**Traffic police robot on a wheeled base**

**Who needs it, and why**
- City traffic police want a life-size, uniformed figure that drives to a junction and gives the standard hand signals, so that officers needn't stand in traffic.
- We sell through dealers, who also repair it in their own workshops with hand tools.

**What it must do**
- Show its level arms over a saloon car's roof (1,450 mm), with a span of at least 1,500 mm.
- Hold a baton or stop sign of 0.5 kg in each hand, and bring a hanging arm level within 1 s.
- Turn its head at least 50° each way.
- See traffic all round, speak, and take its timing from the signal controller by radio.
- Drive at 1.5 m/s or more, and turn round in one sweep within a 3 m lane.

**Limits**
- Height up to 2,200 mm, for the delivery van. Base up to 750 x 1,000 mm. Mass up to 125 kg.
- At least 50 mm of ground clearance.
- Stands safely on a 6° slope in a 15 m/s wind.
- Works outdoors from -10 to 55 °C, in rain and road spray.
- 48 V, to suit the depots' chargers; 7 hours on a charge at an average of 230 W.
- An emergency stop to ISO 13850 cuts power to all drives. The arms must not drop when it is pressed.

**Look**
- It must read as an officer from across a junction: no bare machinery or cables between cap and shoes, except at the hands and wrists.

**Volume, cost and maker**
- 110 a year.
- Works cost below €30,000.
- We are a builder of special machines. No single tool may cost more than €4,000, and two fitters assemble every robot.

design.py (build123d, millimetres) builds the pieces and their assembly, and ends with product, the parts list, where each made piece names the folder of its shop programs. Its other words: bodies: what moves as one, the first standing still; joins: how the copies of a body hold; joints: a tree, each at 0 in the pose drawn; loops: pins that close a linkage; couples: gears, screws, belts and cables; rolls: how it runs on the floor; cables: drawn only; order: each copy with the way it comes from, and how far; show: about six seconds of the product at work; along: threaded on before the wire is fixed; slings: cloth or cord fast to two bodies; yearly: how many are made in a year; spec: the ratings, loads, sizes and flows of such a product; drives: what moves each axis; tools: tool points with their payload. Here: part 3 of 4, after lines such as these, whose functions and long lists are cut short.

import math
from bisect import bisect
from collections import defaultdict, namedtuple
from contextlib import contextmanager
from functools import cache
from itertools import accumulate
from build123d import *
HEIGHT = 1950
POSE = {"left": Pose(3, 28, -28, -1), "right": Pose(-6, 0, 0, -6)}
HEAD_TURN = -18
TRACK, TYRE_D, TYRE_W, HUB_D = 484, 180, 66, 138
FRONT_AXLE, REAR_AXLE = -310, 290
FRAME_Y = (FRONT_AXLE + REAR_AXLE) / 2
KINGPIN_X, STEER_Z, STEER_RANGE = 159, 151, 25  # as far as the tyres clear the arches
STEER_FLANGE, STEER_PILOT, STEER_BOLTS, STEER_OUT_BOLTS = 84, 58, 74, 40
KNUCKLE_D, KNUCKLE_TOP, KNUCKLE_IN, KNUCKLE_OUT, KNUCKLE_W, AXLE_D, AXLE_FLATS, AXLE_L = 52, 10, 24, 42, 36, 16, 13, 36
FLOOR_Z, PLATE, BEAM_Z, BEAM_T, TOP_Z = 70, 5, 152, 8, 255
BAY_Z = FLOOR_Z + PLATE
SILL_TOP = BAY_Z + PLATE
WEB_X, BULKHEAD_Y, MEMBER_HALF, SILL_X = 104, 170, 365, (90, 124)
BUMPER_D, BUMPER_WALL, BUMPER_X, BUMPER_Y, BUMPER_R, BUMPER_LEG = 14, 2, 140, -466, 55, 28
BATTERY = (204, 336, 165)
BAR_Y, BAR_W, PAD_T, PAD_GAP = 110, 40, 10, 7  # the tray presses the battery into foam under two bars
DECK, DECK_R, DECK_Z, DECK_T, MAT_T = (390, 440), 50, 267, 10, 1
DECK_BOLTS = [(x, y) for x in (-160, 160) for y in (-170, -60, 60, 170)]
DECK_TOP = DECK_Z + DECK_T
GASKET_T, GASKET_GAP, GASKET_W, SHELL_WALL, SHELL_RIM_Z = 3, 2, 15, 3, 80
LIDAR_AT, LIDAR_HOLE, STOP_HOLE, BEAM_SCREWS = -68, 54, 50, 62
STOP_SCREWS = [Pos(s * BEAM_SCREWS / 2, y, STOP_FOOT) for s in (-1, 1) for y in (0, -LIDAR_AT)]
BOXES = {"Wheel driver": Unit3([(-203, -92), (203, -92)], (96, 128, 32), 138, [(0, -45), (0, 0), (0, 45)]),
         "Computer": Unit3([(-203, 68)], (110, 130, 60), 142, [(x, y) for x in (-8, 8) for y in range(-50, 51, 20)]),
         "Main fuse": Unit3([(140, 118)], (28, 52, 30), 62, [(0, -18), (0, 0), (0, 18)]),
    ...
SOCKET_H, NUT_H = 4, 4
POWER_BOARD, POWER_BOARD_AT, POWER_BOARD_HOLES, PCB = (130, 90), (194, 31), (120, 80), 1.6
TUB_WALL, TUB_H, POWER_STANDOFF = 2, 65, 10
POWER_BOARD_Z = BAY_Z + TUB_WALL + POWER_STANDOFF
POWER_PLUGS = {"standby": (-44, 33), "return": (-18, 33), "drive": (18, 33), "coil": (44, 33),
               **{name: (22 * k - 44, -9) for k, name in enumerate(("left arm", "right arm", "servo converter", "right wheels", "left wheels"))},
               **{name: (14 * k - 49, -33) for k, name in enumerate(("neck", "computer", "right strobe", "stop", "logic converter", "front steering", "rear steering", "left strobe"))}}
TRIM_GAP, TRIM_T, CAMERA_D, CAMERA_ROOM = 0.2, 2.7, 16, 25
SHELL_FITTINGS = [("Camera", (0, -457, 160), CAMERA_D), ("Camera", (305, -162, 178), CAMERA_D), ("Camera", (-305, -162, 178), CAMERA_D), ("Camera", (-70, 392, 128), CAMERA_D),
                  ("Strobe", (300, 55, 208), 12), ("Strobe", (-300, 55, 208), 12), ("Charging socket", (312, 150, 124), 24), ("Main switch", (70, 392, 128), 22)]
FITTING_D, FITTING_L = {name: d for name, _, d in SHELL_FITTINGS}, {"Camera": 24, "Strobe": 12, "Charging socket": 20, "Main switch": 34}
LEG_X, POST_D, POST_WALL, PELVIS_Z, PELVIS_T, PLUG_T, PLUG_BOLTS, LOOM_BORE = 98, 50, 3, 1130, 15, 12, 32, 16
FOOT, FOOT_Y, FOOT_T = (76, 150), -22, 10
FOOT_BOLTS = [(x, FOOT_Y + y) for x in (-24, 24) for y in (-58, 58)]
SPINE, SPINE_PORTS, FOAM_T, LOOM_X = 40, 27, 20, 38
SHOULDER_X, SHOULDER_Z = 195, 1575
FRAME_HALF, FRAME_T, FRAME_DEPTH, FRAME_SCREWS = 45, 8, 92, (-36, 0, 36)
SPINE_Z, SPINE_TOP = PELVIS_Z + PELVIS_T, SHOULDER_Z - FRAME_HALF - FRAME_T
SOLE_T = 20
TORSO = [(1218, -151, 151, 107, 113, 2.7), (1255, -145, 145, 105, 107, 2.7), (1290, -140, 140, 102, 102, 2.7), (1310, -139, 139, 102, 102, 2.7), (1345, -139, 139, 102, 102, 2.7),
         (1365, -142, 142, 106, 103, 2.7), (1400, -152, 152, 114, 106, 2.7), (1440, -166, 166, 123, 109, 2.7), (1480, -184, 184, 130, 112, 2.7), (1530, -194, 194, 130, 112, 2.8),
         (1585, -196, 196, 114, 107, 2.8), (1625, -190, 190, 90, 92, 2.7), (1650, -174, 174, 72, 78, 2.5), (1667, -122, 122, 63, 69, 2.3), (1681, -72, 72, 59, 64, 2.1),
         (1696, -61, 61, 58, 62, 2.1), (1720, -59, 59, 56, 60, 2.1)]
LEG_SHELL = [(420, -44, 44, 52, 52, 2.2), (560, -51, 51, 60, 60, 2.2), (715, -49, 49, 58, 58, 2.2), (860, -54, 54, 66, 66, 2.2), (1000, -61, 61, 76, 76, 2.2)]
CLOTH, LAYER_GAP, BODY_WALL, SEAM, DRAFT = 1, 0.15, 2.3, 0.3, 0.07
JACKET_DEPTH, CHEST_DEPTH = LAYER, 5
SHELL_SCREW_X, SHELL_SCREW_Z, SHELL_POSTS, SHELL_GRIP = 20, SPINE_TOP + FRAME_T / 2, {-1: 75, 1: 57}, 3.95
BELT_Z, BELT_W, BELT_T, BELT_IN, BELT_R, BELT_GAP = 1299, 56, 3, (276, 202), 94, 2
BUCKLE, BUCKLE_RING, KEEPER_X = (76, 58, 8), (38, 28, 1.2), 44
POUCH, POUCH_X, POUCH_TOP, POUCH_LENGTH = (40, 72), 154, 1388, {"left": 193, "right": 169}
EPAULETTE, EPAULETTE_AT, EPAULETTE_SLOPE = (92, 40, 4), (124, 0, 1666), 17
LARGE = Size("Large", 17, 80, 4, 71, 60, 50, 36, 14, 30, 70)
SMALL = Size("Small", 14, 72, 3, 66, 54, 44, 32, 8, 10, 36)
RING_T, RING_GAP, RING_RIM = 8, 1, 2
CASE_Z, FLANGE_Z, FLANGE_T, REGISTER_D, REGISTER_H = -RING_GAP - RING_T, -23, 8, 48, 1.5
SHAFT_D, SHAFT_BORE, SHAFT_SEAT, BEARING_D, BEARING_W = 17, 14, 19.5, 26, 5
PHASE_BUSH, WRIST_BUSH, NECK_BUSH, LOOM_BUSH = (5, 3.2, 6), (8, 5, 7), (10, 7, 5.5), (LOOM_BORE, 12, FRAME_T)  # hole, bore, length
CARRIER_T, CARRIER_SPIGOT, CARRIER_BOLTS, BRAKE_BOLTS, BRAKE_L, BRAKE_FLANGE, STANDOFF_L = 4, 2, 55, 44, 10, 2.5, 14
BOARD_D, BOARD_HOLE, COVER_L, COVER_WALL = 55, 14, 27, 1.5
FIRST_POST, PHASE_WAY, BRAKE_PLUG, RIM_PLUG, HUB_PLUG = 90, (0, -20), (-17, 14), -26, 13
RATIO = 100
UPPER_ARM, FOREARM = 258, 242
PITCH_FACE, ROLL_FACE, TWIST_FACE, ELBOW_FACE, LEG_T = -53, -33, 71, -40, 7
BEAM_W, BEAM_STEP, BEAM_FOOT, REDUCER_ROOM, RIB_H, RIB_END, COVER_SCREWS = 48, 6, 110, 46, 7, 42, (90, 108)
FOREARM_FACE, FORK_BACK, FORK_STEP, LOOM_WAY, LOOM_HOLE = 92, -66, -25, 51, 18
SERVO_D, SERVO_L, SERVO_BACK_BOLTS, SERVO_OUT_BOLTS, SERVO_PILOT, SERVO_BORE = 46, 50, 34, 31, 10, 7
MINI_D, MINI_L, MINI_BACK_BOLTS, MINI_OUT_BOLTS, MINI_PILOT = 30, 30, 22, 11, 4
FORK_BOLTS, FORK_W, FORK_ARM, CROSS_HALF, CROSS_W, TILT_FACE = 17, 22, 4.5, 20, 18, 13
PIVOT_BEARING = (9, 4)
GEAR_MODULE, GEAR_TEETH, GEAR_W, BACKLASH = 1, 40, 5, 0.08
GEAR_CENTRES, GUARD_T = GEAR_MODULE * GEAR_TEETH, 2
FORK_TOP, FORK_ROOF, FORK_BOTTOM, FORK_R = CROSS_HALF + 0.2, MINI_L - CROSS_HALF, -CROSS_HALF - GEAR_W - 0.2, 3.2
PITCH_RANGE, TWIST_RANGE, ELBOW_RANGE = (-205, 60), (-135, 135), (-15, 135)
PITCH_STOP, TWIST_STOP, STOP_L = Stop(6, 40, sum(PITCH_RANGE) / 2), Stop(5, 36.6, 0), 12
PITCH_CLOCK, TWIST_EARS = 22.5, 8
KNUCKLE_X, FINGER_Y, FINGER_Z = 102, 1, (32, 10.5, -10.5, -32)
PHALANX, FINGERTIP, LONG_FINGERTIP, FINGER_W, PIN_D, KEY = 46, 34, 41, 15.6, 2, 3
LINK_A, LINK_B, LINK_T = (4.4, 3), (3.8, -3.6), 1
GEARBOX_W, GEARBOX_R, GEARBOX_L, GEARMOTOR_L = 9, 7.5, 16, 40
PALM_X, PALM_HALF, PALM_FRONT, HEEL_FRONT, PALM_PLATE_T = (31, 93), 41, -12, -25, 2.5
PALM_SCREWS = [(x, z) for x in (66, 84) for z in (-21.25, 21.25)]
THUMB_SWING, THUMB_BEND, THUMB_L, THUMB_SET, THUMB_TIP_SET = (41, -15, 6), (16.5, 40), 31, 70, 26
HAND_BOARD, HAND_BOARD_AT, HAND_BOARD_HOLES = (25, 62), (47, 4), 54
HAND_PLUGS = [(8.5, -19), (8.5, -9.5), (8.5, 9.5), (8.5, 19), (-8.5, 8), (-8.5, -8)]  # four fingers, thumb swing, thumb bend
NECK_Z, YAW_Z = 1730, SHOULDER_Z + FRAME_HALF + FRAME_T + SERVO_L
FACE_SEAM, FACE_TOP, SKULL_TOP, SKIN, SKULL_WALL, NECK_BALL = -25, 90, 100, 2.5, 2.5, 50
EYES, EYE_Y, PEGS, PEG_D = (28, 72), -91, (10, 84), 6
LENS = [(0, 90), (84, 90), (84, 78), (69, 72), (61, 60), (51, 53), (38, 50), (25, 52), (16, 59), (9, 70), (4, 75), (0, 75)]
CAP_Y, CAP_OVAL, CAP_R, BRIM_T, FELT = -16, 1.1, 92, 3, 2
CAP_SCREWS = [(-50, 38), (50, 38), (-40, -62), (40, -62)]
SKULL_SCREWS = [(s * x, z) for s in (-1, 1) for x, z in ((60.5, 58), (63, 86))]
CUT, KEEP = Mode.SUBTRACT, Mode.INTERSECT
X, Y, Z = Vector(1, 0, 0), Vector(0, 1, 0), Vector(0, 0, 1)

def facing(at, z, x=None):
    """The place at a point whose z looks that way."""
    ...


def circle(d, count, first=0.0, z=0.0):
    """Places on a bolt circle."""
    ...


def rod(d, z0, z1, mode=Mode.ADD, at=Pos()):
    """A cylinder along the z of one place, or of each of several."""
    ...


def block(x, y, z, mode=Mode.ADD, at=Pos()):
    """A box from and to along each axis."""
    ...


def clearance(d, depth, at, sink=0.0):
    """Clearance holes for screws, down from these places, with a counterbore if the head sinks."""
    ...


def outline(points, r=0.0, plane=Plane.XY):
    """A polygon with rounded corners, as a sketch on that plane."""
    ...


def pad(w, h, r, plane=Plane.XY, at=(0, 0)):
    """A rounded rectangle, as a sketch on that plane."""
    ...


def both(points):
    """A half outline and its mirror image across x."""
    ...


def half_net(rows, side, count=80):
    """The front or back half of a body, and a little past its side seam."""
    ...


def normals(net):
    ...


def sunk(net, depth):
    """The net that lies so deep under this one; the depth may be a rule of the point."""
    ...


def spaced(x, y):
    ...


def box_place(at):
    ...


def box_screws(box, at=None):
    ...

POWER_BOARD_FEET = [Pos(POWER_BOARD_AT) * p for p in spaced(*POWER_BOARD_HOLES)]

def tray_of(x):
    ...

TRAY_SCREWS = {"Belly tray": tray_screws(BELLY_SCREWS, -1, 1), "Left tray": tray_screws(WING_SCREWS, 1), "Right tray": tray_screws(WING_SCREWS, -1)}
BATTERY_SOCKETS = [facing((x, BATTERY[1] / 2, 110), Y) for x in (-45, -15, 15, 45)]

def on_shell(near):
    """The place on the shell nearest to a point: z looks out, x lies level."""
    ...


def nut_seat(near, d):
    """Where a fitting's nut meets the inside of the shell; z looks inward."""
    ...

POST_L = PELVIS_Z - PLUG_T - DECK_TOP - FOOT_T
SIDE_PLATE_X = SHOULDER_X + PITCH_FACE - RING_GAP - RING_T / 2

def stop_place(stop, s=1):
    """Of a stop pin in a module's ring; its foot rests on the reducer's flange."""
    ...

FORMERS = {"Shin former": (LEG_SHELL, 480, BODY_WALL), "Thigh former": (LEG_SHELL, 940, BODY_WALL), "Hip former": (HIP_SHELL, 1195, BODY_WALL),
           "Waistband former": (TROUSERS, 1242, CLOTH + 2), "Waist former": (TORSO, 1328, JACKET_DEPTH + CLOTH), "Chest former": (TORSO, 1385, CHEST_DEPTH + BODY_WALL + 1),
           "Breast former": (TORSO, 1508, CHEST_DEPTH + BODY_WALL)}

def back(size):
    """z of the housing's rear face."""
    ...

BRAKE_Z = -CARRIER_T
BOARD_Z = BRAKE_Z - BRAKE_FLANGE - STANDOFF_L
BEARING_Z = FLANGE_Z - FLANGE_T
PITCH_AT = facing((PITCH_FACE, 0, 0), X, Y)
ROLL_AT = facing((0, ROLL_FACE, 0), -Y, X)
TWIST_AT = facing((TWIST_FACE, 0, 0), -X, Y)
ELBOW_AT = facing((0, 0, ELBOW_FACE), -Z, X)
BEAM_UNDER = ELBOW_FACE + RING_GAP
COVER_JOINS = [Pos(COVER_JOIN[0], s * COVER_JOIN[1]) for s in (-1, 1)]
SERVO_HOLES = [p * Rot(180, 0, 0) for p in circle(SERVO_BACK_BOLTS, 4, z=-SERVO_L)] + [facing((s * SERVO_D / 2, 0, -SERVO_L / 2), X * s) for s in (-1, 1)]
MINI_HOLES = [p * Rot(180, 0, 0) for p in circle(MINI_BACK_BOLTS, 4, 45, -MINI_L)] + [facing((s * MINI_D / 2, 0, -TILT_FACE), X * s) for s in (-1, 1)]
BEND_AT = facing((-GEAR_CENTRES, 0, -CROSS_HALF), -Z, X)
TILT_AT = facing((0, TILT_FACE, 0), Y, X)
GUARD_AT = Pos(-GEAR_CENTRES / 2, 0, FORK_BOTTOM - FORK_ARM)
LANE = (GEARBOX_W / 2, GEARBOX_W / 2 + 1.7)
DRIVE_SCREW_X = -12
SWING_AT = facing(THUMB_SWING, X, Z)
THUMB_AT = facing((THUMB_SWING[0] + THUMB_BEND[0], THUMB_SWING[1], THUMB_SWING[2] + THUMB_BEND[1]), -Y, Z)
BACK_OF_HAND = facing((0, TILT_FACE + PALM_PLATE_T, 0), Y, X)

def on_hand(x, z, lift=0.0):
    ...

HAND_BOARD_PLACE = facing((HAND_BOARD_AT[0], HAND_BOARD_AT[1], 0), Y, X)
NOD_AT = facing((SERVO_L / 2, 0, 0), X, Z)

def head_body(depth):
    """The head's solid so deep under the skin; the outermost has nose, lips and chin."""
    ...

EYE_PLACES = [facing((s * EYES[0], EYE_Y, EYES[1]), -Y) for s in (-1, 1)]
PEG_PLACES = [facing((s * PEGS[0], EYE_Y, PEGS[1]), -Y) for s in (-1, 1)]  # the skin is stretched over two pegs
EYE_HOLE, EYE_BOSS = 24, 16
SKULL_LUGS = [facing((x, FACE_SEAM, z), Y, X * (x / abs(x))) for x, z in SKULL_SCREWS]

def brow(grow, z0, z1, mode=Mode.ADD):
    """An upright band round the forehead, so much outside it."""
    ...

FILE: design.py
def make_skull_front():
    """Carries the face and two cameras; its brow is the white frame over the sunglasses."""
    with BuildPart() as skull:
        add(head_body(SKIN + 0.1))
        block((-90, 90), (-130, FACE_SEAM), (-30, FACE_TOP + 1), KEEP)
        brow(7, FACE_TOP, SKULL_TOP)
        add(head_body(SKIN + SKULL_WALL), mode=CUT)
        Sphere(NECK_BALL + 0.5, mode=CUT)
        rod(22, -EYE_BOSS, 0.5, at=EYE_PLACES)
        rod(CAMERA_D, -30, 2, CUT, EYE_PLACES)
        rod(22.4, 0.5, 8, CUT, EYE_PLACES)
        rod(PEG_D, 0.5, 7, at=PEG_PLACES)
        block((-5, 5.5), (-4, 4), (-12, 0), at=SKULL_LUGS)
        rod(2.3, 0, -10, CUT, SKULL_LUGS)
        tops = [Pos(x, y, SKULL_TOP) for x, y in CAP_SCREWS if y < FACE_SEAM]
        block((-5, 5), (-19, 5), (-10, 0), at=tops)
        rod(2.3, 0, -9, CUT, tops)
    return skull.part


def make_skull_back():
    """With the ear covers, the ball that fills the collar, and the web that sits on the neck's actuator."""
    web = SERVO_L / 2
    with BuildPart() as skull:
        add(head_body(0.01))
        Sphere(NECK_BALL)
        for s in (-1, 1):
            ear = Plane((s * 55, 4, 72), Y, X * s)
            with BuildPart(mode=Mode.PRIVATE) as cover:
                extrude(pad(54, 54, 18, ear), 33)
                fillet(cover.faces().sort_by(Axis(ear.origin, ear.z_dir))[-1].edges(), 8)
                rod(26, 30, 35, at=ear.location)
            add(cover.part)
        add(head_body(SKIN), mode=CUT)
        Sphere(NECK_BALL - SKULL_WALL, mode=CUT)
        block((-95, 95), (FACE_SEAM, 100), (-15, SKULL_TOP), KEEP)
        extrude(outline([(-22, -14), (20, -14), (42, 12), (66, 48), (66, 56), (-22, 56)], plane=Plane.YZ.offset(web)), 4)
        block((web, 67), (-8, 8), (52, 56))
        rod(SERVO_PILOT + 0.4, 0, 2, CUT, NOD_AT)
        block((-SERVO_PILOT / 2 - 0.2, SERVO_PILOT / 2 + 0.2), (0, 30), (0, 2), CUT, NOD_AT)
        clearance(3, 50, [NOD_AT * p for p in circle(SERVO_OUT_BOLTS, 4, 45, 50)], 46)
        block((-5, 9.5), (-4, 4), (0, 4), at=SKULL_LUGS)
        clearance(3, 124, [facing((x, FACE_SEAM + 124, z), Y) for x, z in SKULL_SCREWS], 120)
        tops = [Pos(x, y, SKULL_TOP) for x, y in CAP_SCREWS if y > FACE_SEAM]
        block((-5, 5), (-5, 25), (-10, 0), at=tops)
        rod(2.3, 0, -9, CUT, tops)
    return skull.part


def make_sunglasses():
    """Smoked, clear resin: the two face cameras look through it."""
    with BuildPart() as glasses:
        brow(7, 45, FACE_TOP)
        brow(4.6, 45, FACE_TOP, CUT)
        extrude(outline(both(LENS), plane=Plane.XZ), 130, mode=KEEP)
    return glasses.part


def oval(points, round_at=(), z=0.0):
    """A solid of revolution from (radius, z), stretched from front to back as a cap is."""
    with BuildPart() as solid:
        with BuildSketch(Plane.XZ) as half:
            Polygon(*points, align=None)
            for (r, h), radius in round_at:
                fillet(half.vertices().sort_by_distance((r, h, 0))[0], radius)
        revolve(axis=Axis.Z)
    return solid.part.transform_geometry(Matrix([[0, -1, 0, 0], [CAP_OVAL, 0, 0, 0], [0, 0, 1, z]]))


CROWN_H = HEIGHT - NECK_Z - SKULL_TOP - BRIM_T


def crown_body(depth, below=0.0):
    """The crown's solid so deep under its outside; z = 0 is the top of the brim."""
    r, top, lean = CAP_R - depth, CROWN_H - depth, 0.07
    shoulder = (r - lean * (top - 14), top - 14)
    return oval([(0, -below), (r + lean * below, -below), shoulder, (30, top), (0, top)], [(shoulder, 34 - depth), ((30, top), 150)])


def make_cap_crown():
    with BuildPart() as crown:
        add(crown_body(0))
        add(crown_body(FELT, 1), mode=CUT)
    return crown.part


BAND_Z = (16, 46)


def make_cap_band():
    with BuildPart() as band:
        add(crown_body(-LAYER_GAP - FELT))
        add(crown_body(-LAYER_GAP, 1), mode=CUT)
        block((-120, 120), (-120, 120), BAND_Z, KEEP)
    return band.part


def make_cap_badge():
    with BuildPart() as badge:
        face = Plane.XZ.offset(CAP_R * CAP_OVAL - 16)
        with BuildSketch(face), Locations((0, BAND_Z[1] + 19)):
            Ellipse(19, 18)
        extrude(amount=14)
        extrude(pad(18, 22, 7, face, (0, BAND_Z[1] + 20)), 16)
        add(crown_body(0), mode=CUT)
    return badge.part


def make_cap_brim():
    """Low in front and at the back, turned up high at the sides; z = 0 is its underside."""
    side = CAP_R + 20
    with BuildPart() as brim:
        add(oval([(0, 0), (side - 6, 0), (side + 2, 12), (side + 7, 58), (0, 58)]))
        add(oval([(0, BRIM_T), (side - 8, BRIM_T), (side - 0.6, 13), (side + 4.7, 60), (0, 60)]), mode=CUT)
        block((-125, 125), (-126, 122), (0, 60), KEEP)
        extrude(outline([(-140, 13), (-104, 13), (-84, 24), (-52, 54), (-10, 57), (60, 46), (96, 30), (108, 13), (140, 13), (140, 70), (-140, 70)], plane=Plane.YZ), 130, both=True, mode=CUT)
        rod(90, 0, BRIM_T, CUT)
        clearance(3, BRIM_T, [Pos(x, y - CAP_Y, BRIM_T) for x, y in CAP_SCREWS])
    return brim.part


# ======== Where each copy lies, which link carries it, and when it goes in ========

places, bodies, orders, modules = defaultdict(list), defaultdict(list, frame=[]), [[]], {}
joins, joints, couples, loops, drives, tools, slings, wheels = [], [], [], [], [], [], [], []


def numbers(v):
    return [round(c, 4) for c in v]


def way(at, local=Z):
    """A direction of that place, in the product."""
    return (at * Pos(local)).position - at.position


def copy(name, at, body="frame"):
    places[name].append(at)
    bodies[body].append(f"{name}-{len(places[name])}")
    return bodies[body][-1]


def step(copies, come, travel, **how):
    orders[-1].append({"put": copies, **(how or {"from": numbers(come), "travel": travel})})
    return copies


def put(name, at, body="frame", come=None, travel=110, join=None, **how):
    """Places one copy or several. They come from their own +z unless told otherwise; join is (other copy, kind)."""
    spots = at if isinstance(at, list) else [at]
    made = step([copy(name, p, body) for p in spots], way(spots[0]) if come is None else come, travel, **how)
    joins.extend([c, *join] for c in made if join)
    return made if isinstance(at, list) else made[0]


def screw(d, length, at, body="frame", kind="Screw M", travel=None):
    """Screws and nuts that clamp metal go in with medium thread lock; those with a short grip are bought with it on."""
    return put(f"{kind}{d}x{length}", at, body, travel=travel or length + 8)


@contextmanager
def aside(name, come, travel, **how):
    """What is put inside is built on the bench, and goes in as one."""
    orders.append([])
    yield
    steps = orders.pop()
    orders[-1].append({"group": name, "steps": steps})
    step(["@" + name], come, travel, **how)


def hinge(name, on, moves, at, axis, limits=None):
    joints.append({"name": name, "type": "hinge", "on": on, "moves": moves, "at": numbers(at), "axis": numbers(axis), **({"range": list(limits)} if limits else {})})


def drive(joint, by, rated, peak, speed, brake=False):
    drives.append({"joint": joint, "by": by, "rated": rated, "peak": peak, "speed": speed, "brake": brake})


def bearing(name, at, fixed, turning, come, housed, how="press"):
    outer, inner = step([copy(f"{name} outer ring", at, fixed), copy(f"{name} inner ring", at, turning)], come, 100)
    joins.append([outer, housed, how])
    return inner


FLIP = Rot(180, 0, 0)


def joint_module(joint, size, at, fixed, output, come=None, travel=100, **how):
    """Builds one module on the bench and puts it into its ring."""
    rotor, rear, out, name = f"{joint} rotor", at * Pos(0, 0, back(size)), way(at), size.name
    with aside(f"{joint} module", -out if come is None else come, travel, **how):
        case = put(f"{name} housing", at, fixed)
        front = bearing("Motor bearing", at * Pos(0, 0, BEARING_Z), fixed, rotor, -out, case)
        winding = put(f"{name} stator", at, fixed, -out, join=(case, "glue"))
        shaft = put(f"{name} motor shaft", at, rotor, -out, join=(front, "press"))
        magnets = put(f"{name} rotor", at, rotor, -out, join=(shaft, "glue"))
        rings = step([copy("Motor bearing outer ring", rear * Pos(0, 0, CARRIER_SPIGOT - BEARING_W), fixed),
                      copy("Motor bearing inner ring", rear * Pos(0, 0, CARRIER_SPIGOT - BEARING_W), rotor)], -out, 60)
        carrier = put("Bearing carrier", rear, fixed, -out, join=(rings[0], "press"))
        put("Phase lead bush", rear * Pos(*PHASE_WAY, -CARRIER_T), fixed, -out, 15, (carrier, "press"))
        screw(2.5, 10, [rear * p * FLIP for p in circle(CARRIER_BOLTS, 3, 60, -CARRIER_T)], fixed)
        _, disc = step([copy("Brake", rear, fixed), copy("Brake disc", rear, rotor)], -out, 60)
        put("Board standoff", [rear * p * FLIP for p in circle(BRAKE_BOLTS, 3, FIRST_POST, BRAKE_Z - BRAKE_FLANGE)], fixed, travel=30)
        put("Motor encoder ring", rear, rotor, -out, join=(shaft, "glue"))
        _, cup, wave = step([copy(f"{name} reducer case", at, fixed), copy(f"{name} flexspline", at, output), copy(f"{name} wave generator", at, rotor)], out, 60)
        screw(2.5, 16, [at * p for p in circle(size.bolts, 2, z=CASE_Z - 3)], fixed)
        put("Dowel 3x8", at * Pos(size.output_bolts / 2, 0, -5), output, join=(cup, "glue"))
        tube = put(f"{name} cable tube", at, output, join=(cup, "glue"))
        put("Output encoder ring", rear, output, -out, join=(tube, "glue"))
        put("Driver board", rear * Pos(0, 0, BOARD_Z) * FLIP, fixed)
        put("Module cover", rear, fixed, -out)
        screw(2.5, 12, [rear * p * FLIP for p in circle(BRAKE_BOLTS, 3, FIRST_POST, BRAKE_Z - COVER_L + 2.8)], fixed)
        joins.extend([c, shaft, "press"] for c in (rings[1], disc, wave))
    screw(size.bolt, 25, [at * p for p in circle(size.bolts, 8, 22.5, -RING_GAP - size.bolt - 0.4)], fixed)
    modules[joint] = (rear, fixed)
    hinge(rotor, fixed, rotor, at.position, out)
    couples.append({"follows": rotor, "drive": joint, "ratio": -RATIO, "between": [wave, cup], "unit": True})
    drive(joint, [winding, magnets], size.rated, size.peak, 180, True)


def output_screws(size, at, body):
    screw(size.bolt, 16, [at * p for p in circle(size.output_bolts, 6, 30, LEG_T)], body)


def actuator(kind, joint, at, fixed, output, come, rating, turned=0):
    pair = step([copy(f"{kind} case", at, fixed), copy(f"{kind} output", at * Rot(0, 0, turned), output)], come, 70)
    drive(joint, pair, *rating)


SERVO_RATING, MINI_RATING, FINGER_RATING = (4, 9, 300), (2, 4, 300), (0.3, 0.5, 90)


def build_tray(name):
    """A tray is fitted out on the bench, and goes in from below."""
    with aside(name.lower(), -Z, 200):
        plate = put(name, Pos(0, 0, FLOOR_Z))
        if name == "Belly tray":
            put("Bumper", Pos(0, BUMPER_Y, FLOOR_Z + PLATE / 2), travel=20, join=(plate, "weld"))
            put("Battery", Pos(0, FRAME_Y, BAY_Z), travel=20)
        for unit, box in BOXES.items():
            for at in (at for at in box.places if tray_of(at[0]) == name):
                put(unit, Pos(0, 0, BAY_Z) * box_place(at), travel=180)
                screw(4, 8, [Pos(0, 0, BAY_Z + 3) * p for p in box_screws(box, at)], kind="Thread lock screw M", travel=200)
        if name == "Left tray":
            put("Power board tub", Pos(*POWER_BOARD_AT, BAY_Z))
            put("Power board standoff", [Pos(0, 0, BAY_Z + TUB_WALL) * p for p in POWER_BOARD_FEET], travel=80)
            put("Power board", Pos(*POWER_BOARD_AT, POWER_BOARD_Z))
            screw(3, 8, [Pos(0, 0, POWER_BOARD_Z + PCB) * p for p in POWER_BOARD_FEET], travel=80)
    screw(5, 10, [Pos(0, 0, FLOOR_Z) * p for p in TRAY_SCREWS[name]], kind="Countersunk thread lock screw M")


def build_base():
    with aside("frame", Z, 10):
        top = put("Top plate", Pos(0, 0, TOP_Z))
        put("Weld nut", [Pos(x, y, TOP_Z) * FLIP for x, y in DECK_BOLTS], travel=20, join=(top, "weld"))
        webs = put("Side member", [facing((x, FRAME_Y, SILL_TOP), X, Y) for x in (WEB_X, -WEB_X - PLATE)], come=-Z, travel=200, join=(top, "weld"))
        walls = put("Bulkhead", [facing((0, FRAME_Y + y, SILL_TOP), -Y, X) for y in (-BULKHEAD_Y, BULKHEAD_Y + BEAM_T)], come=-Z, travel=200)
        beams = put("Axle beam", [Pos(0, FRONT_AXLE, BEAM_Z), Pos(0, REAR_AXLE, BEAM_Z) * Rot(0, 0, 180)], travel=130)
        over = [Pos(0, FRAME_Y + s * BAR_Y, BAY_Z + BATTERY[2] + PAD_GAP) for s in (-1, 1)]
        bars = put("Battery bar", over, travel=30)
        joins.extend([web, other, "weld"] for web in webs for other in (*walls, *beams, *bars))
        for web, turn in zip(webs, (0, 180)):
            put("Sill", Pos(0, FRAME_Y, BAY_Z) * Rot(0, 0, turn), come=-Z, travel=20, join=(web, "weld"))
    for bar, at in zip(bars, over):
        put("Battery pad", at * FLIP, travel=200, join=(bar, "glue"))
    for name in TRAY_SCREWS:
        build_tray(name)
    for end, y in (("front", FRONT_AXLE), ("rear", REAR_AXLE)):
        for side, s in (("left", 1), ("right", -1)):
            name, at = f"{end} {side}", Pos(s * KINGPIN_X, y, STEER_Z) * Rot(0, 0, 90 - 90 * s)
            knuckle, wheel, hub = f"{name} knuckle", f"{name} wheel", at * facing((TRACK / 2 - KINGPIN_X, 0, TYRE_D / 2 - STEER_Z), X, Z)
            actuator("Steering", f"{name} steering", at, "frame", knuckle, Z, (14, 30, 90))
            screw(5, 14, [at * p for p in circle(STEER_BOLTS, 4, 45, BEAM_Z + BEAM_T - STEER_Z + 6)])
            put("Steering knuckle", at, knuckle, -Z, 20)
            screw(5, 20, [at * p * FLIP for p in circle(STEER_OUT_BOLTS, 4, 45, -KNUCKLE_TOP)], knuckle)
            with aside(wheel, X * s, 120):
                motor = step([copy("Hub motor stator", hub, knuckle), copy("Hub motor rotor", hub, wheel)], X * s, 100)
                tyre = put("Tyre", hub, wheel, join=(motor[1], "glue"))  # vulcanised on by the motor's maker
            put("Axle nut", hub * Pos(0, 0, KINGPIN_X + KNUCKLE_IN - TRACK / 2) * FLIP, knuckle, travel=22)
            hinge(f"{name} steering", "frame", knuckle, at.position, Z, (-STEER_RANGE, STEER_RANGE))
            hinge(wheel, knuckle, wheel, hub.position, X)
            drive(wheel, motor, 10, 24, 1270, True)
            wheels.append([wheel, tyre])
    lidar, stop = (Pos(0, y, BEAM_Z + BEAM_T) for y in (FRONT_AXLE + LIDAR_AT, REAR_AXLE))
    put("Lidar", lidar)
    screw(4, 12, [lidar * p for p in circle(BEAM_SCREWS, 2, z=4)])
    step([copy(name, stop) for name in ("Stop post", "Stop button")], Z, 110)
    screw(4, 12, [stop * p for p in STOP_SCREWS])
    put("Deck gasket", Pos(0, 0, TOP_Z + PLATE), join=(top, "glue"))
    with aside("shell", Z, 410):  # over the stop's post; the deck's screws clamp it between the two gaskets
        shell = put("Base shell", Pos())
        for name, come in (("Nose trim", -Y), ("Left side trim", X), ("Right side trim", -X)):
            put(name, Pos(), come=come, travel=60, join=(shell, "glue"))
        for name, near, d in SHELL_FITTINGS:  # bedded in sealant, and drawn tight by a nut
            put(name, on_shell(near), travel=50, join=(shell, "glue"))
            put(f"{name} nut", nut_seat(near, d), travel=FITTING_L[name] + 20)
    put("Deck gasket", Pos(0, 0, DECK_Z - GASKET_GAP), join=(shell, "glue"))
    put("Deck spacer", [Pos(x, y, TOP_Z + PLATE) for x, y in DECK_BOLTS])

def build_legs():
    posts, plugs = [], []
    with aside("deck and legs", Z, 60):
        deck = put("Deck", Pos(0, 0, DECK_Z))
        for s in (1, -1):
            at = Pos(s * LEG_X, 0, DECK_TOP)
            with aside(f"leg post {s}", Z, 30):
                flange = put("Foot flange", at)
                posts.append(put("Leg post", at * Pos(0, 0, FOOT_T), join=(flange, "weld")))
                plugs.append(put("Post plug", at * Pos(0, 0, FOOT_T + POST_L), join=(posts[-1], "weld")))
            screw(10, 30, [at * Pos(x, y, FOOT_T) for x, y in FOOT_BOLTS])
            put("Foot nut", [at * Pos(x, y, -DECK_T) * FLIP for x, y in FOOT_BOLTS], travel=20)
    screw(8, 30, [Pos(x, y, DECK_TOP) for x, y in DECK_BOLTS], kind="Countersunk screw M")
    mat = put("Deck mat", Pos(0, 0, DECK_TOP), travel=900, join=(deck, "glue"))
    foam = {}
    for s, post in zip((1, -1), posts):
        sole = put("Sole", Pos(s * LEG_X, 0, DECK_TOP + MAT_T), travel=900, join=(mat, "glue"))
        put("Shoe", Pos(s * LEG_X, 0, DECK_TOP + MAT_T + SOLE_T), travel=900, join=(sole, "glue"))
        foam[s] = [put(name, Pos(s * LEG_X, 0, FORMERS[name][1]), travel=700, join=(post, "glue")) for name in ("Shin former", "Thigh former")]
    with aside("spine", Z, 40):
        spine = put("Spine", Pos(0, 0, SPINE_Z))
        bridge = put("Pelvis bridge", Pos(0, 0, PELVIS_Z), come=-Z)
        screw(6, 30, [Pos(0, 0, PELVIS_Z) * p * FLIP for p in spaced(SPINE_PORTS, SPINE_PORTS)])
    screw(6, 25, [Pos(s * LEG_X, 0, SPINE_Z) * p for s in (-1, 1) for p in circle(PLUG_BOLTS, 4, 45)])
    put("Loom bush", [Pos(s * LEG_X, 0, SPINE_Z - FRAME_T) for s in (-1, 1)], travel=15, join=(bridge, "press"))
    for name, (rows, z, _) in FORMERS.items():
        if rows is not LEG_SHELL:
            foam[name] = put(name, Pos(0, 0, z), travel=400, join=(spine, "glue"))
        if name == "Chest former":
            put("Loudspeaker", Pos(0, -62, z + FOAM_T / 2), join=(foam[name], "glue"))
    return foam


def build_shoulders():
    floor = put("Shoulder cross plate", Pos(0, 0, SPINE_TOP))
    put("Loom bush", [Pos(s * LOOM_X, 0, SPINE_TOP) for s in (-1, 1)], travel=15, join=(floor, "press"))
    screw(6, 20, [Pos(0, 0, SPINE_TOP + FRAME_T) * p for p in spaced(SPINE_PORTS, SPINE_PORTS)])
    for side in POSE:
        at, clocked, pin = (sided(side, SHOULDER * PITCH_AT * p) for p in (Pos(), Rot(0, 0, PITCH_CLOCK), stop_place(PITCH_STOP)))
        with aside(f"{side} shoulder plate", Z, 110):
            plate = put("Shoulder side plate", at)
            joint_module(f"{side} shoulder pitch", LARGE, clocked, "frame", f"{side} yoke")
            turn_output(f"{side} yoke", clocked, at)
            put(f"Dowel {PITCH_STOP.d}x{STOP_L}", pin, travel=20, join=(plate, "press"))
    edge = [Pos(s * SIDE_PLATE_X, y) for s in (-1, 1) for y in FRAME_SCREWS[::2]]
    screw(4, 16, [Pos(0, 0, SPINE_TOP) * p * FLIP for p in edge])
    with aside("neck plate", Z, 40):
        put("Shoulder cross plate", Pos(0, 0, SHOULDER_Z + FRAME_HALF))
        actuator("Servo", "neck yaw", Pos(0, 0, YAW_Z), "frame", "neck", Z, SERVO_RATING, HEAD_TURN)
        screw(3, 14, [Pos(0, 0, SHOULDER_Z + FRAME_HALF) * p * FLIP for p in circle(SERVO_BACK_BOLTS, 4)])
    screw(4, 16, [Pos(0, 0, SHOULDER_Z + FRAME_HALF + FRAME_T) * p for p in edge])


SHOULDER = Pos(SHOULDER_X, 0, SHOULDER_Z)


def across(side, v):
    return Vector(-v.X, v.Y, v.Z) if side == "right" else v


def sided(side, at, even="y"):
    """A place of the left arm, or its mirror image for a piece that is even across that axis of its own."""
    if side == "left":
        return at
    return facing(across(side, at.position), across(side, way(at)) * (-1 if even == "z" else 1), across(side, way(at, X)) * (-1 if even == "x" else 1))


def arm_frames(side):
    """Shoulder, elbow, wrist, cross and hand of an arm in its pose, drawn as a left one."""
    pose = POSE[side]
    upper = SHOULDER * Rot(0, -pose.lift, 0)
    elbow = upper * Pos(UPPER_ARM, 0) * Rot(0, 0, -pose.elbow)
    wrist = elbow * Pos(FOREARM, 0)
    cross = wrist * Rot(0, 0, -pose.bend)
    return upper, elbow, wrist, cross, cross * Rot(0, pose.tilt, 0)


def arm_hinge(side, name, on, moves, at, axis, limits, drawn=0):
    turn = across(side, way(at, axis)) * (1 if side == "left" else -1)
    hinge(f"{side} {name}", on if on == "frame" else f"{side} {on}", f"{side} {moves}", across(side, at.position), turn, limits and [v - drawn for v in limits])


def build_arm(side):
    pose, (upper, elbow, wrist, cross, hand) = POSE[side], arm_frames(side)
    yoke, bracket, arm, fore, fork, gimbal = (f"{side} {n}" for n in ("yoke", "shoulder", "upper arm", "forearm", "wrist fork", "wrist cross"))
    here = lambda at, even="y": sided(side, at, even)
    toward = lambda at, v: across(side, way(at, v))
    for name, on, moves, at, axis, limits, drawn in (
            ("shoulder pitch", "frame", "yoke", SHOULDER, X, PITCH_RANGE, 0), ("shoulder roll", "yoke", "shoulder", SHOULDER, -Y, (0, 135), 90 + pose.lift),
            ("arm twist", "shoulder", "upper arm", upper * Pos(TWIST_FACE, 0), X, TWIST_RANGE, 0), ("elbow", "upper arm", "forearm", elbow, -Z, ELBOW_RANGE, pose.elbow),
            ("forearm twist", "forearm", "wrist fork", wrist, X, (-105, 105), 0), ("wrist bend", "wrist fork", "wrist cross", wrist, -Z, (-90, 90), pose.bend),
            ("wrist tilt", "wrist cross", "hand", cross, Y, (-10, 30), pose.tilt), ("wrist pinion", "wrist fork", "wrist pinion", wrist * BEND_AT, Z, None, 0)):
        arm_hinge(side, name, on, moves, at, axis, limits, drawn)
    put("Shoulder yoke", here(SHOULDER, "z"), yoke, toward(SHOULDER, X))
    output_screws(LARGE, here(SHOULDER * PITCH_AT), yoke)
    roll = here(SHOULDER * ROLL_AT)
    joint_module(f"{side} shoulder roll", LARGE, roll, yoke, bracket)
    turn_output(bracket, roll, here(upper * ROLL_AT))
    with aside(arm, -Y, 130):
        beam = put("Upper arm", here(upper), arm)
        joint_module(f"{side} arm twist", SMALL, here(upper * TWIST_AT), arm, bracket, path=[numbers(toward(upper, X) * 14), numbers(toward(upper, Z) * 90)])
        put(f"Dowel {TWIST_STOP.d}x{STOP_L}", here(upper * TWIST_AT * stop_place(TWIST_STOP)), arm, travel=20, join=(beam, "press"))
        at = here(upper * Pos(UPPER_ARM, 0) * ELBOW_AT)
        joint_module(f"{side} elbow", SMALL, at, arm, fore)
        turn_output(fore, at, here(elbow * ELBOW_AT))
        put("Shoulder bracket", here(upper, "z"), bracket, toward(upper, -X))
        output_screws(SMALL, here(upper * TWIST_AT), bracket)
    output_screws(LARGE, here(upper * ROLL_AT), bracket)
    twist = here(elbow * facing((FOREARM_FACE + SERVO_L, 0, 0), X, Z))
    with aside(fore, toward(elbow, -Z), 100):
        put("Forearm link", here(elbow), fore)
        actuator("Servo", f"{side} forearm twist", twist, fore, fork, way(twist), SERVO_RATING)
        screw(3, 12, [twist * p * Pos(0, 0, LEG_T) for p in SERVO_HOLES[:4]], fore)
        put("Forearm tube", twist, fork)
        screw(3, 10, [twist * p for p in circle(SERVO_OUT_BOLTS, 4, 45, 5)], fork)
    output_screws(SMALL, here(elbow * ELBOW_AT), fore)
    put("Upper arm under cover", here(upper), arm, toward(upper, -Z), 70)
    screw(3, 10, [here(upper * facing((x, 0, BEAM_UNDER - BEAM_STEP - 4), -Z, X)) for x in COVER_SCREWS], arm)
    cover = put("Upper arm top cover", here(upper), arm, travel=70)
    screw(2.9, 9.5, [here(upper * p * Pos(0, 0, 3)) for p in COVER_JOINS], arm, "Tapping screw ", 40)
    put("Forearm under cover", here(elbow), fore, toward(elbow, -Z), 60)
    lower = put("Forearm top cover", here(elbow), fore, travel=60)
    for p in SERVO_HOLES[4:]:
        screw(3, 10, twist * p * Pos(0, 0, 4), fore, travel=30)
    return cover, lower


def turn_output(body, drawn, turned):
    """Turns the output of the module just built to its joint's angle."""
    for name in bodies[body][-4:]:
        piece, _, k = name.rpartition("-")
        places[piece][int(k) - 1] = turned * drawn.inverse() * places[piece][int(k) - 1]


def build_wrist(side):
    pose, (_, _, wrist, cross, hand) = POSE[side], arm_frames(side)
    fork, gimbal, pinion = (f"{side} wrist {n}" for n in ("fork", "cross", "pinion"))
    at, sign = sided(side, wrist), 1 if side == "left" else -1
    prongs = put("Wrist fork", at, fork, way(at, X))
    put("Wrist cable bush", at * facing((FORK_BACK, 0, 0), X), fork, travel=15, join=(prongs, "press"))
    screw(3, 12, [at * facing((FORK_BACK + 7, 0, 0), X, Z) * p for p in circle(FORK_BOLTS, 4, 45)], fork)
    motor, phase = at * BEND_AT, 180 / GEAR_TEETH - sign * pose.bend
    with aside(pinion, way(at, Y), 50):
        actuator("Wrist actuator", f"{side} wrist bend", motor, fork, pinion, -Z, MINI_RATING, phase)
        driver = put("Wrist gear", motor * Rot(0, 0, phase), pinion)
        screw(2, 8, [motor * p for p in circle(MINI_OUT_BOLTS, 4, 45 + phase, GEAR_W - 2.3)], pinion)
    screw(2, 10, [motor * p * Pos(0, 0, 6) for p in MINI_HOLES[:4]], fork)
    middle = sided(side, cross)
    tilt, under = sided(side, cross * TILT_AT), middle * facing((0, 0, -CROSS_HALF), -Z, X)
    with aside(gimbal, way(at, X), 60):
        ring = put("Wrist cross", middle, gimbal)
        actuator("Wrist actuator", f"{side} wrist tilt", tilt, gimbal, f"{side} hand", way(tilt), MINI_RATING, sign * pose.tilt)
        for p in MINI_HOLES[4:]:
            screw(2, 6, tilt * p * Pos(0, 0, 3), gimbal)
        driven = put("Wrist gear", under, gimbal)
        screw(2, 6, [under * p for p in circle(MINI_OUT_BOLTS, 4, 45, GEAR_W - 2.3)], gimbal)
    for end, length in ((Pos(0, 0, FORK_TOP), 8), (Pos(0, 0, FORK_BOTTOM) * FLIP, 14)):
        inner = bearing("Pivot bearing", at * end, fork, gimbal, way(at * end), prongs, "glue")
        pin = put(f"Dowel 4x{length}", at * end * Pos(0, 0, PIVOT_BEARING[1] - length), gimbal, travel=20, join=(ring, "press"))
        joins.append([pin, inner, "press"])
    put("Gear guard", at * GUARD_AT, fork, -way(at), 20)
    screw(2, 6, at * GUARD_AT * Pos(0, 0, -GUARD_T) * FLIP, fork)
    couples.append({"follows": pinion, "drive": f"{side} wrist bend", "ratio": -1, "between": [driver, driven]})


def gearmotor(joint, at, fixed, output, come, turned=0):
    pair = step([copy("Finger gearmotor", at, fixed), copy("Finger worm wheel", at * Rot(0, 0, turned), output)], come, 60)
    drive(joint, pair, *FINGER_RATING)
    return pair


def build_finger(name, at, palm, kind):
    bone, tip, link = name, f"{name} tip", f"{name} link"
    middle, lane = at * Pos(PHALANX, 0), Pos(0, 0, LANE[0] + 0.35)
    slant = math.degrees(math.atan2(LINK_B[1] - LINK_A[1], PHALANX + LINK_B[0] - LINK_A[0]))
    with aside(name, way(at, X), 60):
        first = put("Finger phalanx", at, bone)
        put("Coupling link", at * Pos(LINK_A) * lane * Rot(0, 0, slant), link, way(at, X), 70)
        case, wheel = gearmotor(name, at, palm, bone, way(at, -X))
        put("Knuckle key", at, bone, travel=25, join=(first, "glue"))
        put("Dowel 2x4", at * Pos(*LINK_A, LANE[0] - 2.5), palm, travel=15, join=(case, "glue"))
        end = put(kind, middle, tip, way(at, X), 30)
        put("Dowel 2x14", middle * Pos(0, 0, -6.5), bone, travel=25, join=(first, "glue"))
        put("Dowel 2x4", middle * Pos(*LINK_B, LANE[0] - 2.5), tip, travel=15, join=(end, "glue"))
    hinge(name, palm, bone, at.position, -way(at), (0, 90))
    hinge(tip, bone, tip, middle.position, -way(at))
    hinge(link, palm, link, (at * Pos(LINK_A) * lane).position, -way(at))
    loops.append({"between": [link, tip], "at": numbers((middle * Pos(LINK_B) * lane).position), "axis": numbers(way(at))})


FINGERS = ("index", "middle", "ring", "little")


def build_hand(side):
    hand, body, root, thumb = arm_frames(side)[-1], f"{side} hand", f"{side} thumb base", f"{side} thumb"
    here, dorsal = lambda at, even="y": sided(side, hand * at, even), across(side, way(hand, Y))
    with aside(body, dorsal, 70):
        palm = put(f"{side.title()} palm", here(Pos(), "x"), body)
        for finger, z in zip(FINGERS, FINGER_Z):
            build_finger(f"{side} {finger} finger", here(Pos(KNUCKLE_X, FINGER_Y, z), "z"), body, "Long fingertip" if finger in FINGERS[1:3] else "Fingertip")
        swing, bend, up = here(SWING_AT, "z"), here(THUMB_AT, "z"), across(side, way(hand))
        with aside(thumb, up, 90):
            base = put(f"{side.title()} thumb base", here(Pos(), "x"), root)
            joins.append([gearmotor(f"{side} thumb swing", swing, body, root, -up)[0], palm, "glue"])
            put("Knuckle key", swing, root, across(side, way(hand, -X)), 25, (base, "glue"))
            joins.append([gearmotor(f"{side} thumb bend", bend, root, thumb, up, -THUMB_SET)[0], base, "glue"])
            bent = bend * Rot(0, 0, -THUMB_SET)
            bone, tip = put("Thumb phalanx", bent, thumb, up, 40), bent * Pos(THUMB_L, 0) * Rot(0, 0, -THUMB_TIP_SET)
            put("Knuckle key", bent, thumb, travel=25, join=(bone, "glue"))
            put("Fingertip", tip, thumb, way(tip, X), 30)
            put("Dowel 2x14", [tip * Pos(*p, -6.5) for p in ((0, 0), LINK_B)], thumb, travel=25, join=(bone, "glue"))
        board = here(HAND_BOARD_PLACE)
        put("Hand board", board, body)
        screw(2.2, 6.5, [board * Pos(5, s * HAND_BOARD_HOLES / 2, PCB) for s in (-1, 1)], body, "Tapping screw ")
        put("Palm plate", here(BACK_OF_HAND), body)
        screw(2, 10, [here(on_hand(KNUCKLE_X + DRIVE_SCREW_X, z)) for z in FINGER_Z], body)
        put("Hand back", here(BACK_OF_HAND), body)
        screw(2.9, 13, [here(on_hand(x, z, 2.4)) for x, z in PALM_SCREWS], body, "Tapping screw ")
    screw(2, 6, [here(BACK_OF_HAND) * p for p in circle(MINI_OUT_BOLTS, 4, 45)], body)
    hinge(f"{side} thumb swing", body, root, swing.position, way(swing), (0, 90))
    hinge(f"{side} thumb bend", root, thumb, bend.position, -way(bend), (-60, 0))
    tools.append({"on": palm, "at": numbers(here(Pos(80, PALM_FRONT, 0)).position), "payload_kg": 0.5})


def on_jacket(x, z):
    net = sunk(half_net(TORSO, -1, 90), JACKET_DEPTH)
    p, n = min(((p, n) for pair in zip(net, normals(net)) for p, n in zip(*pair)), key=lambda both: math.hypot(both[0].X - x, both[0].Z - z))
    return facing(p, n)


def dress(foam, covers):
    """Shells and uniform. The garments are really sewn on the bench and closed with zips; here their panels are joined on the figure.
    Under the jacket, trousers and sleeves "glue" stands for hook-and-loop tape, at the studs for their clinch, at the lamp for its clip"""
    def halves(front, rear, at=Pos(), turn=0, on=(), kind="glue"):
        pair = [put(front, at, come=-Y, travel=150), put(rear, at * Rot(0, 0, turn), come=Y, travel=150)]
        joins.extend([half, other, kind] for half in pair for other in on)
        return pair
    for s in (1, -1):
        halves("Leg shell", "Leg shell", Pos(s * LEG_X, 0), 180, foam[s])
    halves("Hip shell", "Hip shell", turn=180, on=[foam["Hip former"]])
    for name, side in (("Chest", -1), ("Back", 1)):
        feet = [facing((s * SHELL_SCREW_X, side * FRAME_DEPTH / 2, SHELL_SCREW_Z), Y * side, X) for s in (-1, 1)]
        for foot in feet:
            post = put(f"{name} standoff", foot, travel=20)
            put("Shell washer", foot * Pos(0, 0, SHELL_POSTS[side]), travel=10, join=(post, "glue"))
        put(f"{name} shell", Pos(), come=Y * side, travel=150)
        screw(4, 10, [foot * Pos(0, 0, SHELL_POSTS[side] + SHELL_GRIP) for foot in feet], kind="Button screw M")
    left, right = (halves(f"{side} trouser front", f"{side} trouser back", on=[foam["Waistband former"]]) for side in ("Left", "Right"))
    jacket = halves("Jacket front", "Jacket back", on=[foam["Waist former"]])
    vest = halves("Vest front", "Vest back")
    chest, waist = halves("Front chest tape", "Back chest tape"), halves("Front waist tape", "Back waist tape")
    joins.extend([*pair, "sew"] for pair in (left, right, *zip(left, right), jacket, vest))
    joins.extend([*pair, "sew"] for layer in (jacket, chest, waist) for pair in zip(vest, layer))
    joins.append([put("Zip flap", Pos(), come=-Y, join=(chest[0], "sew")), waist[0], "sew"])
    for name in ("Left chest patch", "Right chest patch"):
        put(name, Pos(), come=-Y, join=(vest[0], "sew"))
    for z in (1632, 1246):
        put("Press stud", on_jacket(0, z), join=(jacket[0], "glue"))
    belt = put("Belt", Pos(0, 0, BELT_Z), join=(jacket[0], "sew"), in_place="wound")
    front = facing((0, -BELT_IN[1] / 2 - BELT_T, BELT_Z + BELT_W / 2), -Y, X)
    put("Buckle", front, join=(belt, "glue"))
    put("Belt keeper", [front * Pos(s * KEEPER_X, 0) for s in (-1, 1)], join=(belt, "glue"))
    for side, s in (("left", 1), ("right", -1)):
        turn = Rot(0, 0, 90 - 90 * s)
        at = turn * Pos(POUCH_X, 0, POUCH_TOP)
        holster = put(f"{side.title()} pouch", at, come=X * s, join=(belt, "glue"))
        put("Pouch insert", at, come=-Y, join=(holster, "glue"))
        at = turn * Pos(EPAULETTE_AT) * Rot(0, EPAULETTE_SLOPE, 0)
        strap = put("Epaulette", at, join=(vest[0], "sew"))
        if side == "left":
            lamp, _ = step([copy(name, at * Pos(0, 0, EPAULETTE[2])) for name in ("Shoulder lamp", "Shoulder lamp lens")], way(at), 60)
            joins.append([lamp, strap, "glue"])
        arm, fore, (cover, lower) = f"{side} upper arm", f"{side} forearm", covers[side]
        top = put(f"{side.title()} shoulder sleeve", Pos(), arm, join=(cover, "glue"), in_place="threaded")  # pulled over the arm
        middle = put(f"{side.title()} elbow sleeve", Pos(), arm, join=(top, "sew"), in_place="threaded")
        cuff = put(f"{side.title()} cuff", Pos(), fore, join=(lower, "glue"), along=lower)
        joins.extend([[top, jacket[0], "sew"], [middle, cuff, "sew"]])
        slings.extend([[top, "frame", arm], [middle, arm, fore]])


def build_head():
    at = Pos(0, 0, NECK_Z) * Rot(0, 0, HEAD_TURN)
    nod, ahead = at * NOD_AT, way(at, -Y)
    bracket = put("Neck bracket", at, "neck")
    put("Neck cable bush", at * Pos(0, 0, YAW_Z - NECK_Z + LEG_T - NECK_BUSH[2]), "neck", travel=15, join=(bracket, "press"))
    screw(3, 12, [at * p for p in circle(SERVO_OUT_BOLTS, 4, 45, YAW_Z - NECK_Z + LEG_T)], "neck")
    actuator("Servo", "neck pitch", nod, "neck", "head", way(nod), SERVO_RATING)
    screw(3, 12, [nod * p * Pos(0, 0, LEG_T) for p in SERVO_HOLES[:4]], "neck")
    hinge("neck yaw", "frame", "neck", at.position, Z, (-60 - HEAD_TURN, 60 - HEAD_TURN))
    hinge("neck pitch", "neck", "head", at.position, way(nod), (-20, 3))  # the chin stays off the collar
    put("Skull back", at, "head", -ahead)
    screw(3, 10, [nod * p for p in circle(SERVO_OUT_BOLTS, 4, 45, 4)], "head")
    with aside("face", ahead, 110):
        skull = put("Skull front", at, "head")
        put("Face skin", at, "head", ahead, join=(skull, "press"))  # stretched over the skull and its two pegs
        put("Camera", [at * p for p in EYE_PLACES], "head")
        put("Camera nut", [at * p * Pos(0, 0, -EYE_BOSS) * FLIP for p in EYE_PLACES], "head", travel=20)
        put("Sunglasses", at, "head", ahead, join=(skull, "glue"))
    screw(2.9, 13, [at * p * Pos(0, 0, 4) for p in SKULL_LUGS], "head", "Tapping screw ")
    brim = put("Cap brim", at * Pos(0, CAP_Y, SKULL_TOP), "head")
    screw(2.9, 9.5, [at * Pos(x, y, SKULL_TOP + BRIM_T) for x, y in CAP_SCREWS], "head", "Tapping screw ")
    cap = at * Pos(0, CAP_Y, SKULL_TOP + BRIM_T)
    crown = put("Cap crown", cap, "head", join=(brim, "glue"))  # hook-and-loop tape, so that the screws under it can be reached
    put("Cap band", cap, "head", join=(crown, "sew"))
    put("Cap badge", cap, "head", ahead, join=(crown, "glue"))


build_base()
FOAM = build_legs()
build_shoulders()
dress(FOAM, {side: build_arm(side) for side in POSE})
for each in POSE:
    build_wrist(each)
    build_hand(each)
build_head()


# ======== Cables ========
# Their plugs, their ties to the frame and the spare length that lets a tray come down are left out

cables = []


def cable(d, corners, colour="black"):
    """A cable along straight runs with round bends. A corner is a point of the frame, or (body, point)."""
    corners = [(c[0], Vector(c[1])) if isinstance(c, tuple) and isinstance(c[0], str) else ("frame", Vector(c)) for c in corners]
    runs = [b[1] - a[1] for a, b in zip(corners, corners[1:])]
    wanted = [0, *(5 * d * math.tan(math.radians(a.get_angle(b)) / 2) for a, b in zip(runs, runs[1:])), 0]
    room = [min(1, 0.97 * run.length / max(a + b, 1e-6)) for run, a, b in zip(runs, wanted, wanted[1:])]
    points = [(*corners[0], runs[0])]
    for k, (body, corner) in enumerate(corners[1:-1]):
        reach = wanted[k + 1] * min(room[k:k + 2])
        before, after = runs[k].normalized(), runs[k + 1].normalized()
        points += [(body, corner - before * reach, before), (body, corner + after * reach, after)] if reach > 0.5 else [(body, corner, after)]
    points.append((*corners[-1], runs[-1]))
    cables.append({"d": d, "finish": f"{colour} rubber", "through": [[body, numbers(p), numbers(v.normalized())] for body, p, v in points]})


def along(body, at, *points):
    return [(body, (at * Pos(p)).position) for p in points]


def socket(name, k, z, which=0):
    """From a socket of a unit on the floor pan up to that height."""
    box = BOXES[name]
    return along("frame", box_place(box.places[which]) * Pos(box.sockets[k]), (0, 0, BAY_Z + box.size[2] + SOCKET_H), (0, 0, z))


def plug(name, z):
    """From a plug of the power board up to that height."""
    stud = 6 * (name in ("drive", "return"))
    return along("frame", Pos(POWER_BOARD_AT) * Pos(POWER_PLUGS[name]), (0, 0, POWER_BOARD_Z + PCB + stud), (0, 0, z))


def fitting(k, run):
    """From the back of a fitting in the shell, straight inward."""
    name, near, _ = SHELL_FITTINGS[k]
    return along("frame", on_shell(near), (0, 0, -FITTING_L[name]), (0, 0, -FITTING_L[name] - run))


def battery(k, y):
    return along("frame", Pos(0, FRAME_Y, BAY_Z) * BATTERY_SOCKETS[k], (0, 0, -4), (0, 0, y - FRAME_Y - BATTERY[1] / 2))


def wire_base():
    cross = lambda y: [(135, y, TOP_Z - 5), (-135, y, TOP_Z - 5)]
    cable(6, [*battery(3, 230), (135, 230, 205), *socket("Main fuse", 2, 205)[::-1]], "red")
    cable(6, [*socket("Main fuse", 1, 190), *socket("Contactor", 0, 190)[::-1]], "red")
    cable(6, [*socket("Contactor", 1, 180), *plug("drive", 180)[::-1]], "red")
    cable(6, [*battery(2, 238), (150, 238, 222), *plug("return", 222)[::-1]])
    cable(4, [*socket("Main fuse", 0, 150), *plug("standby", 150)[::-1]], "red")
    cable(3, [*socket("Contactor", 2, 165), *plug("coil", 165)[::-1]])
    cable(5, [*fitting(6, 25), (230, 150, 205), (150, 215, 228), (-15, 225, 228), *battery(1, 200)[::-1]])
    cable(4, [*fitting(7, 30), (-45, 280, 128), (-45, 215, 150), *battery(0, 195)[::-1]])
    cable(4, [*plug("stop", 235), (130, 228, 235), (0, 228, 235), (0, 245, 200), (0, REAR_AXLE - 17, 200)])
    cable(5, [*plug("servo converter", 205), (135, -246, 205), *socket("Servo converter", 0, 205)[::-1]])
    cable(4, [*plug("logic converter", 215), (135, -250, 215), (60, -262, 215), *socket("Logic converter", 0, 195)[::-1]])
    cable(6, [*plug("left wheels", 165), *socket("Wheel driver", 1, 165, 1)[::-1]])
    cable(6, [*plug("right wheels", 215), *cross(-17), *socket("Wheel driver", 1, 215)[::-1]])
    cable(4, [*plug("computer", 215), *cross(17), *socket("Computer", 6, 215)[::-1]])
    cable(3, [*plug("right strobe", 205), *cross(-11), (-230, 30, 200), *fitting(5, 25)[::-1]])
    cable(3, [*plug("left strobe", 160), *fitting(4, 22)[::-1]])
    cable(4, [*socket("Computer", 11, 205), (-135, 233, 205), *socket("Radio router", 0, 205)[::-1]])
    cable(4, [*socket("Computer", 0, 205), (-135, -246, 205), (-30, -260, 205), (0, -320, 178), (0, FRONT_AXLE + LIDAR_AT + 17, 178)])
    cable(3, [*socket("Computer", 1, 195), (-130, -240, 195), (-70, -255, 195), (-60, -416, 172), *fitting(0, 15)[::-1]])
    cable(3, [*socket("Computer", 10, 225), *cross(11)[::-1], (230, -100, 200), *fitting(1, 25)[::-1]])
    cable(3, [*socket("Computer", 2, 180), *fitting(2, 25)[::-1]])
    cable(3, [*socket("Computer", 5, 190), (-135, 205, 150), (-135, 205, 115), (-85, 205, 115), (-76, 290, 128), *fitting(3, 25)[::-1]])
    for end, y, k, s in (("front", FRONT_AXLE, 0, 1), ("rear", REAR_AXLE, 2, -1)):
        cable(4, [*plug(f"{end} steering", 185), (KINGPIN_X, y + s * 110, 190), (KINGPIN_X, y + s * 32, 190)])
        cable(4, [(KINGPIN_X - 15, y + s * 28, 182), (15 - KINGPIN_X, y + s * 28, 182)])
        for which, (side, t) in enumerate((("right", -1), ("left", 1))):
            knuckle, axle = f"{end} {side} knuckle", KINGPIN_X + KNUCKLE_OUT - AXLE_L
            cable(6, [(knuckle, (t * axle, y, TYRE_D / 2)), (knuckle, (t * 128, y, TYRE_D / 2)), (t * 122, y + s * 70, 105), (t * 122, y + s * 130, 165),
                      *([(t * 122, 0, 165)] if end == "rear" else []), *socket("Wheel driver", k, 165, which)[::-1]])


def riser(s, dx, dy, top):
    """Through the deck, up a leg post and along the spine."""
    return [(s * 150, dy, 232), (s * LEG_X + dx, dy, 247), (s * LEG_X + dx, dy, SPINE_Z + 17), (s * LOOM_X + dx, dy, SPINE_Z + 19), (s * LOOM_X + dx, dy, top)]


BOARD_TOP = BOARD_Z - PCB - 4


def into_hub(joint):
    """From a driver board's inner plug into the cable tube."""
    rear, body = modules[joint]
    return along(body, rear, (HUB_PLUG, 0, BOARD_TOP), (0, 0, BOARD_TOP))


def into_rim(joint, run):
    rear, body = modules[joint]
    return along(body, rear, (RIM_PLUG - run, 0, BOARD_TOP), (RIM_PLUG, 0, BOARD_TOP))


def wire_arm(side):
    upper, elbow, wrist, cross, hand = arm_frames(side)
    on = lambda body, at, *points: [(f"{side} {body}", across(side, p)) for _, p in along("", at, *points)]
    pitch, roll, twist, bend = (f"{side} {n}" for n in ("shoulder pitch", "shoulder roll", "arm twist", "elbow"))
    s, dy = (1, -2.5) if side == "left" else (-1, 2.5)
    cable(4, [*plug(f"{side} arm", 170), *riser(1, -2, dy, SPINE_TOP + 24), (s * 40, -48, SHOULDER_Z - 22 - 6 * s), *into_rim(pitch, 22)])
    cable(4, [*into_hub(pitch), *on("yoke", SHOULDER, (-39, 0, 0)), *into_rim(roll, 13)])
    cable(4, [*into_hub(roll), *on("shoulder", upper, (0, -49, 0), (LOOM_WAY, -49, 0), (LOOM_WAY, 0, 0)), *into_hub(twist)[::-1]])
    cable(4, [*into_rim(twist, 15)[::-1], *on("upper arm", upper, (180, -36, 6)), *into_rim(bend, 22)])
    cable(4, [*into_hub(bend), *on("forearm", elbow, (0, 0, -54), (LOOM_WAY + 3, 0, -54), (LOOM_WAY + 3, 0, -6.5), (FOREARM_FACE - 1.5, 0, -6.5))])
    cable(3, [*on("forearm", elbow, (FOREARM_FACE, 0, 0)), *on("wrist fork", wrist, (-GEAR_CENTRES - MINI_D / 2, 0, 0))])
    cable(2.4, [*on("wrist fork", wrist, (-GEAR_CENTRES, -MINI_D / 2, 0), (-GEAR_CENTRES, -31, 0)), *on("wrist cross", cross, (-5, -31, 0), (-5, TILT_FACE - MINI_L, 0))])
    cable(2.4, [*on("wrist cross", cross, (5, TILT_FACE - MINI_L, 0), (5, -26, 0)), *on("hand", hand, (24, -26, 0), (24, 9.5, 0), (HAND_BOARD_AT[0] - 10, 9.5, 0))])
    under, (x, y, z) = HAND_BOARD_AT[1] - 1.5, THUMB_SWING
    *plugs, swing, curl = ((HAND_BOARD_AT[0] + u, under, -v) for u, v in HAND_PLUGS)
    for finger, end in zip(FINGER_Z, plugs):
        cable(1.6, on("hand", hand, (KNUCKLE_X - GEARMOTOR_L, under, finger * 0.9), end))
    cable(1.6, on("hand", hand, (x, y + 6, -28), (x, under, -28), swing))
    cable(1.6, [*on("thumb base", hand, (x + THUMB_BEND[0], y + 6, z + 2)), *on("hand", hand, (x + THUMB_BEND[0] - 2, under - 0.5, z + 2), curl)])


def wire_head():
    at, lane = Pos(0, 0, NECK_Z) * Rot(0, 0, HEAD_TURN), YAW_Z - NECK_Z + 17
    through_neck = lambda x, y: [(x, y, SHOULDER_Z + 10)]
    cable(3, [*plug("neck", 160), *riser(1, 2.5, 0, SHOULDER_Z - 20), (6.5, 0, SHOULDER_Z + 10), (6.5, 0, YAW_Z - SERVO_L - 1.5)])
    start = Rot(0, 0, HEAD_TURN) * Pos(0, 1.8)
    cable(2.4, [*along("frame", start, (0, 0, YAW_Z - SERVO_L)), *along("neck", at, (0, 1.8, lane), (0, 26, lane + 2), (-38, 22, -12), (-41, 0, 0), (-SERVO_L / 2 - 1.5, 0, 0))])
    for k, s in enumerate((-1, 1)):
        x, y, _ = (Rot(0, 0, HEAD_TURN) * Pos(s * 1.5, -1)).position
        cable(2.4, [*socket("Computer", 7 + k, 190), *riser(-1, 2, 2 * s, SHOULDER_Z - 20), *through_neck(x, y),
                    *along("neck", at, (s * 1.5, -1, lane), (s * 6, -30, lane + 8)), *along("head", at, (s * 14, -36, 20), (s * EYES[0], -45, EYES[1]), (s * EYES[0], EYE_Y + FITTING_L["Camera"], EYES[1]))])
    speaker = FORMERS["Chest former"][1] + FOAM_T / 2 - 30
    cable(3, [*socket("Computer", 9, 180), *riser(-1, -2.5, 0, speaker - 13), (0, -62, speaker - 14), (0, -62, speaker)])


def wire_modules():
    for rear, body in modules.values():
        cable(3, along(body, rear, (*PHASE_WAY, 3), (*PHASE_WAY, BOARD_Z)), "yellow")
        cable(1.5, along(body, rear, (*BRAKE_PLUG, BRAKE_Z - BRAKE_FLANGE), (*BRAKE_PLUG, BOARD_Z)), "red")


wire_base()
for each in POSE:
    wire_arm(each)
wire_head()
wire_modules()

# ======== The product ========

ALU, HARD_ALU, STEEL, NYLON = "aluminium 6061-T6", "aluminium 7075-T6", "mild steel S235", "PA12"
NAVY, LIME, SILVER, WHITE, BLACK, ANODISED = "#1d1c24 fabric", "#c3f04c fabric", "#d5d9e4 fabric", "white plastic", "black plastic", "#26262a anodised aluminium"
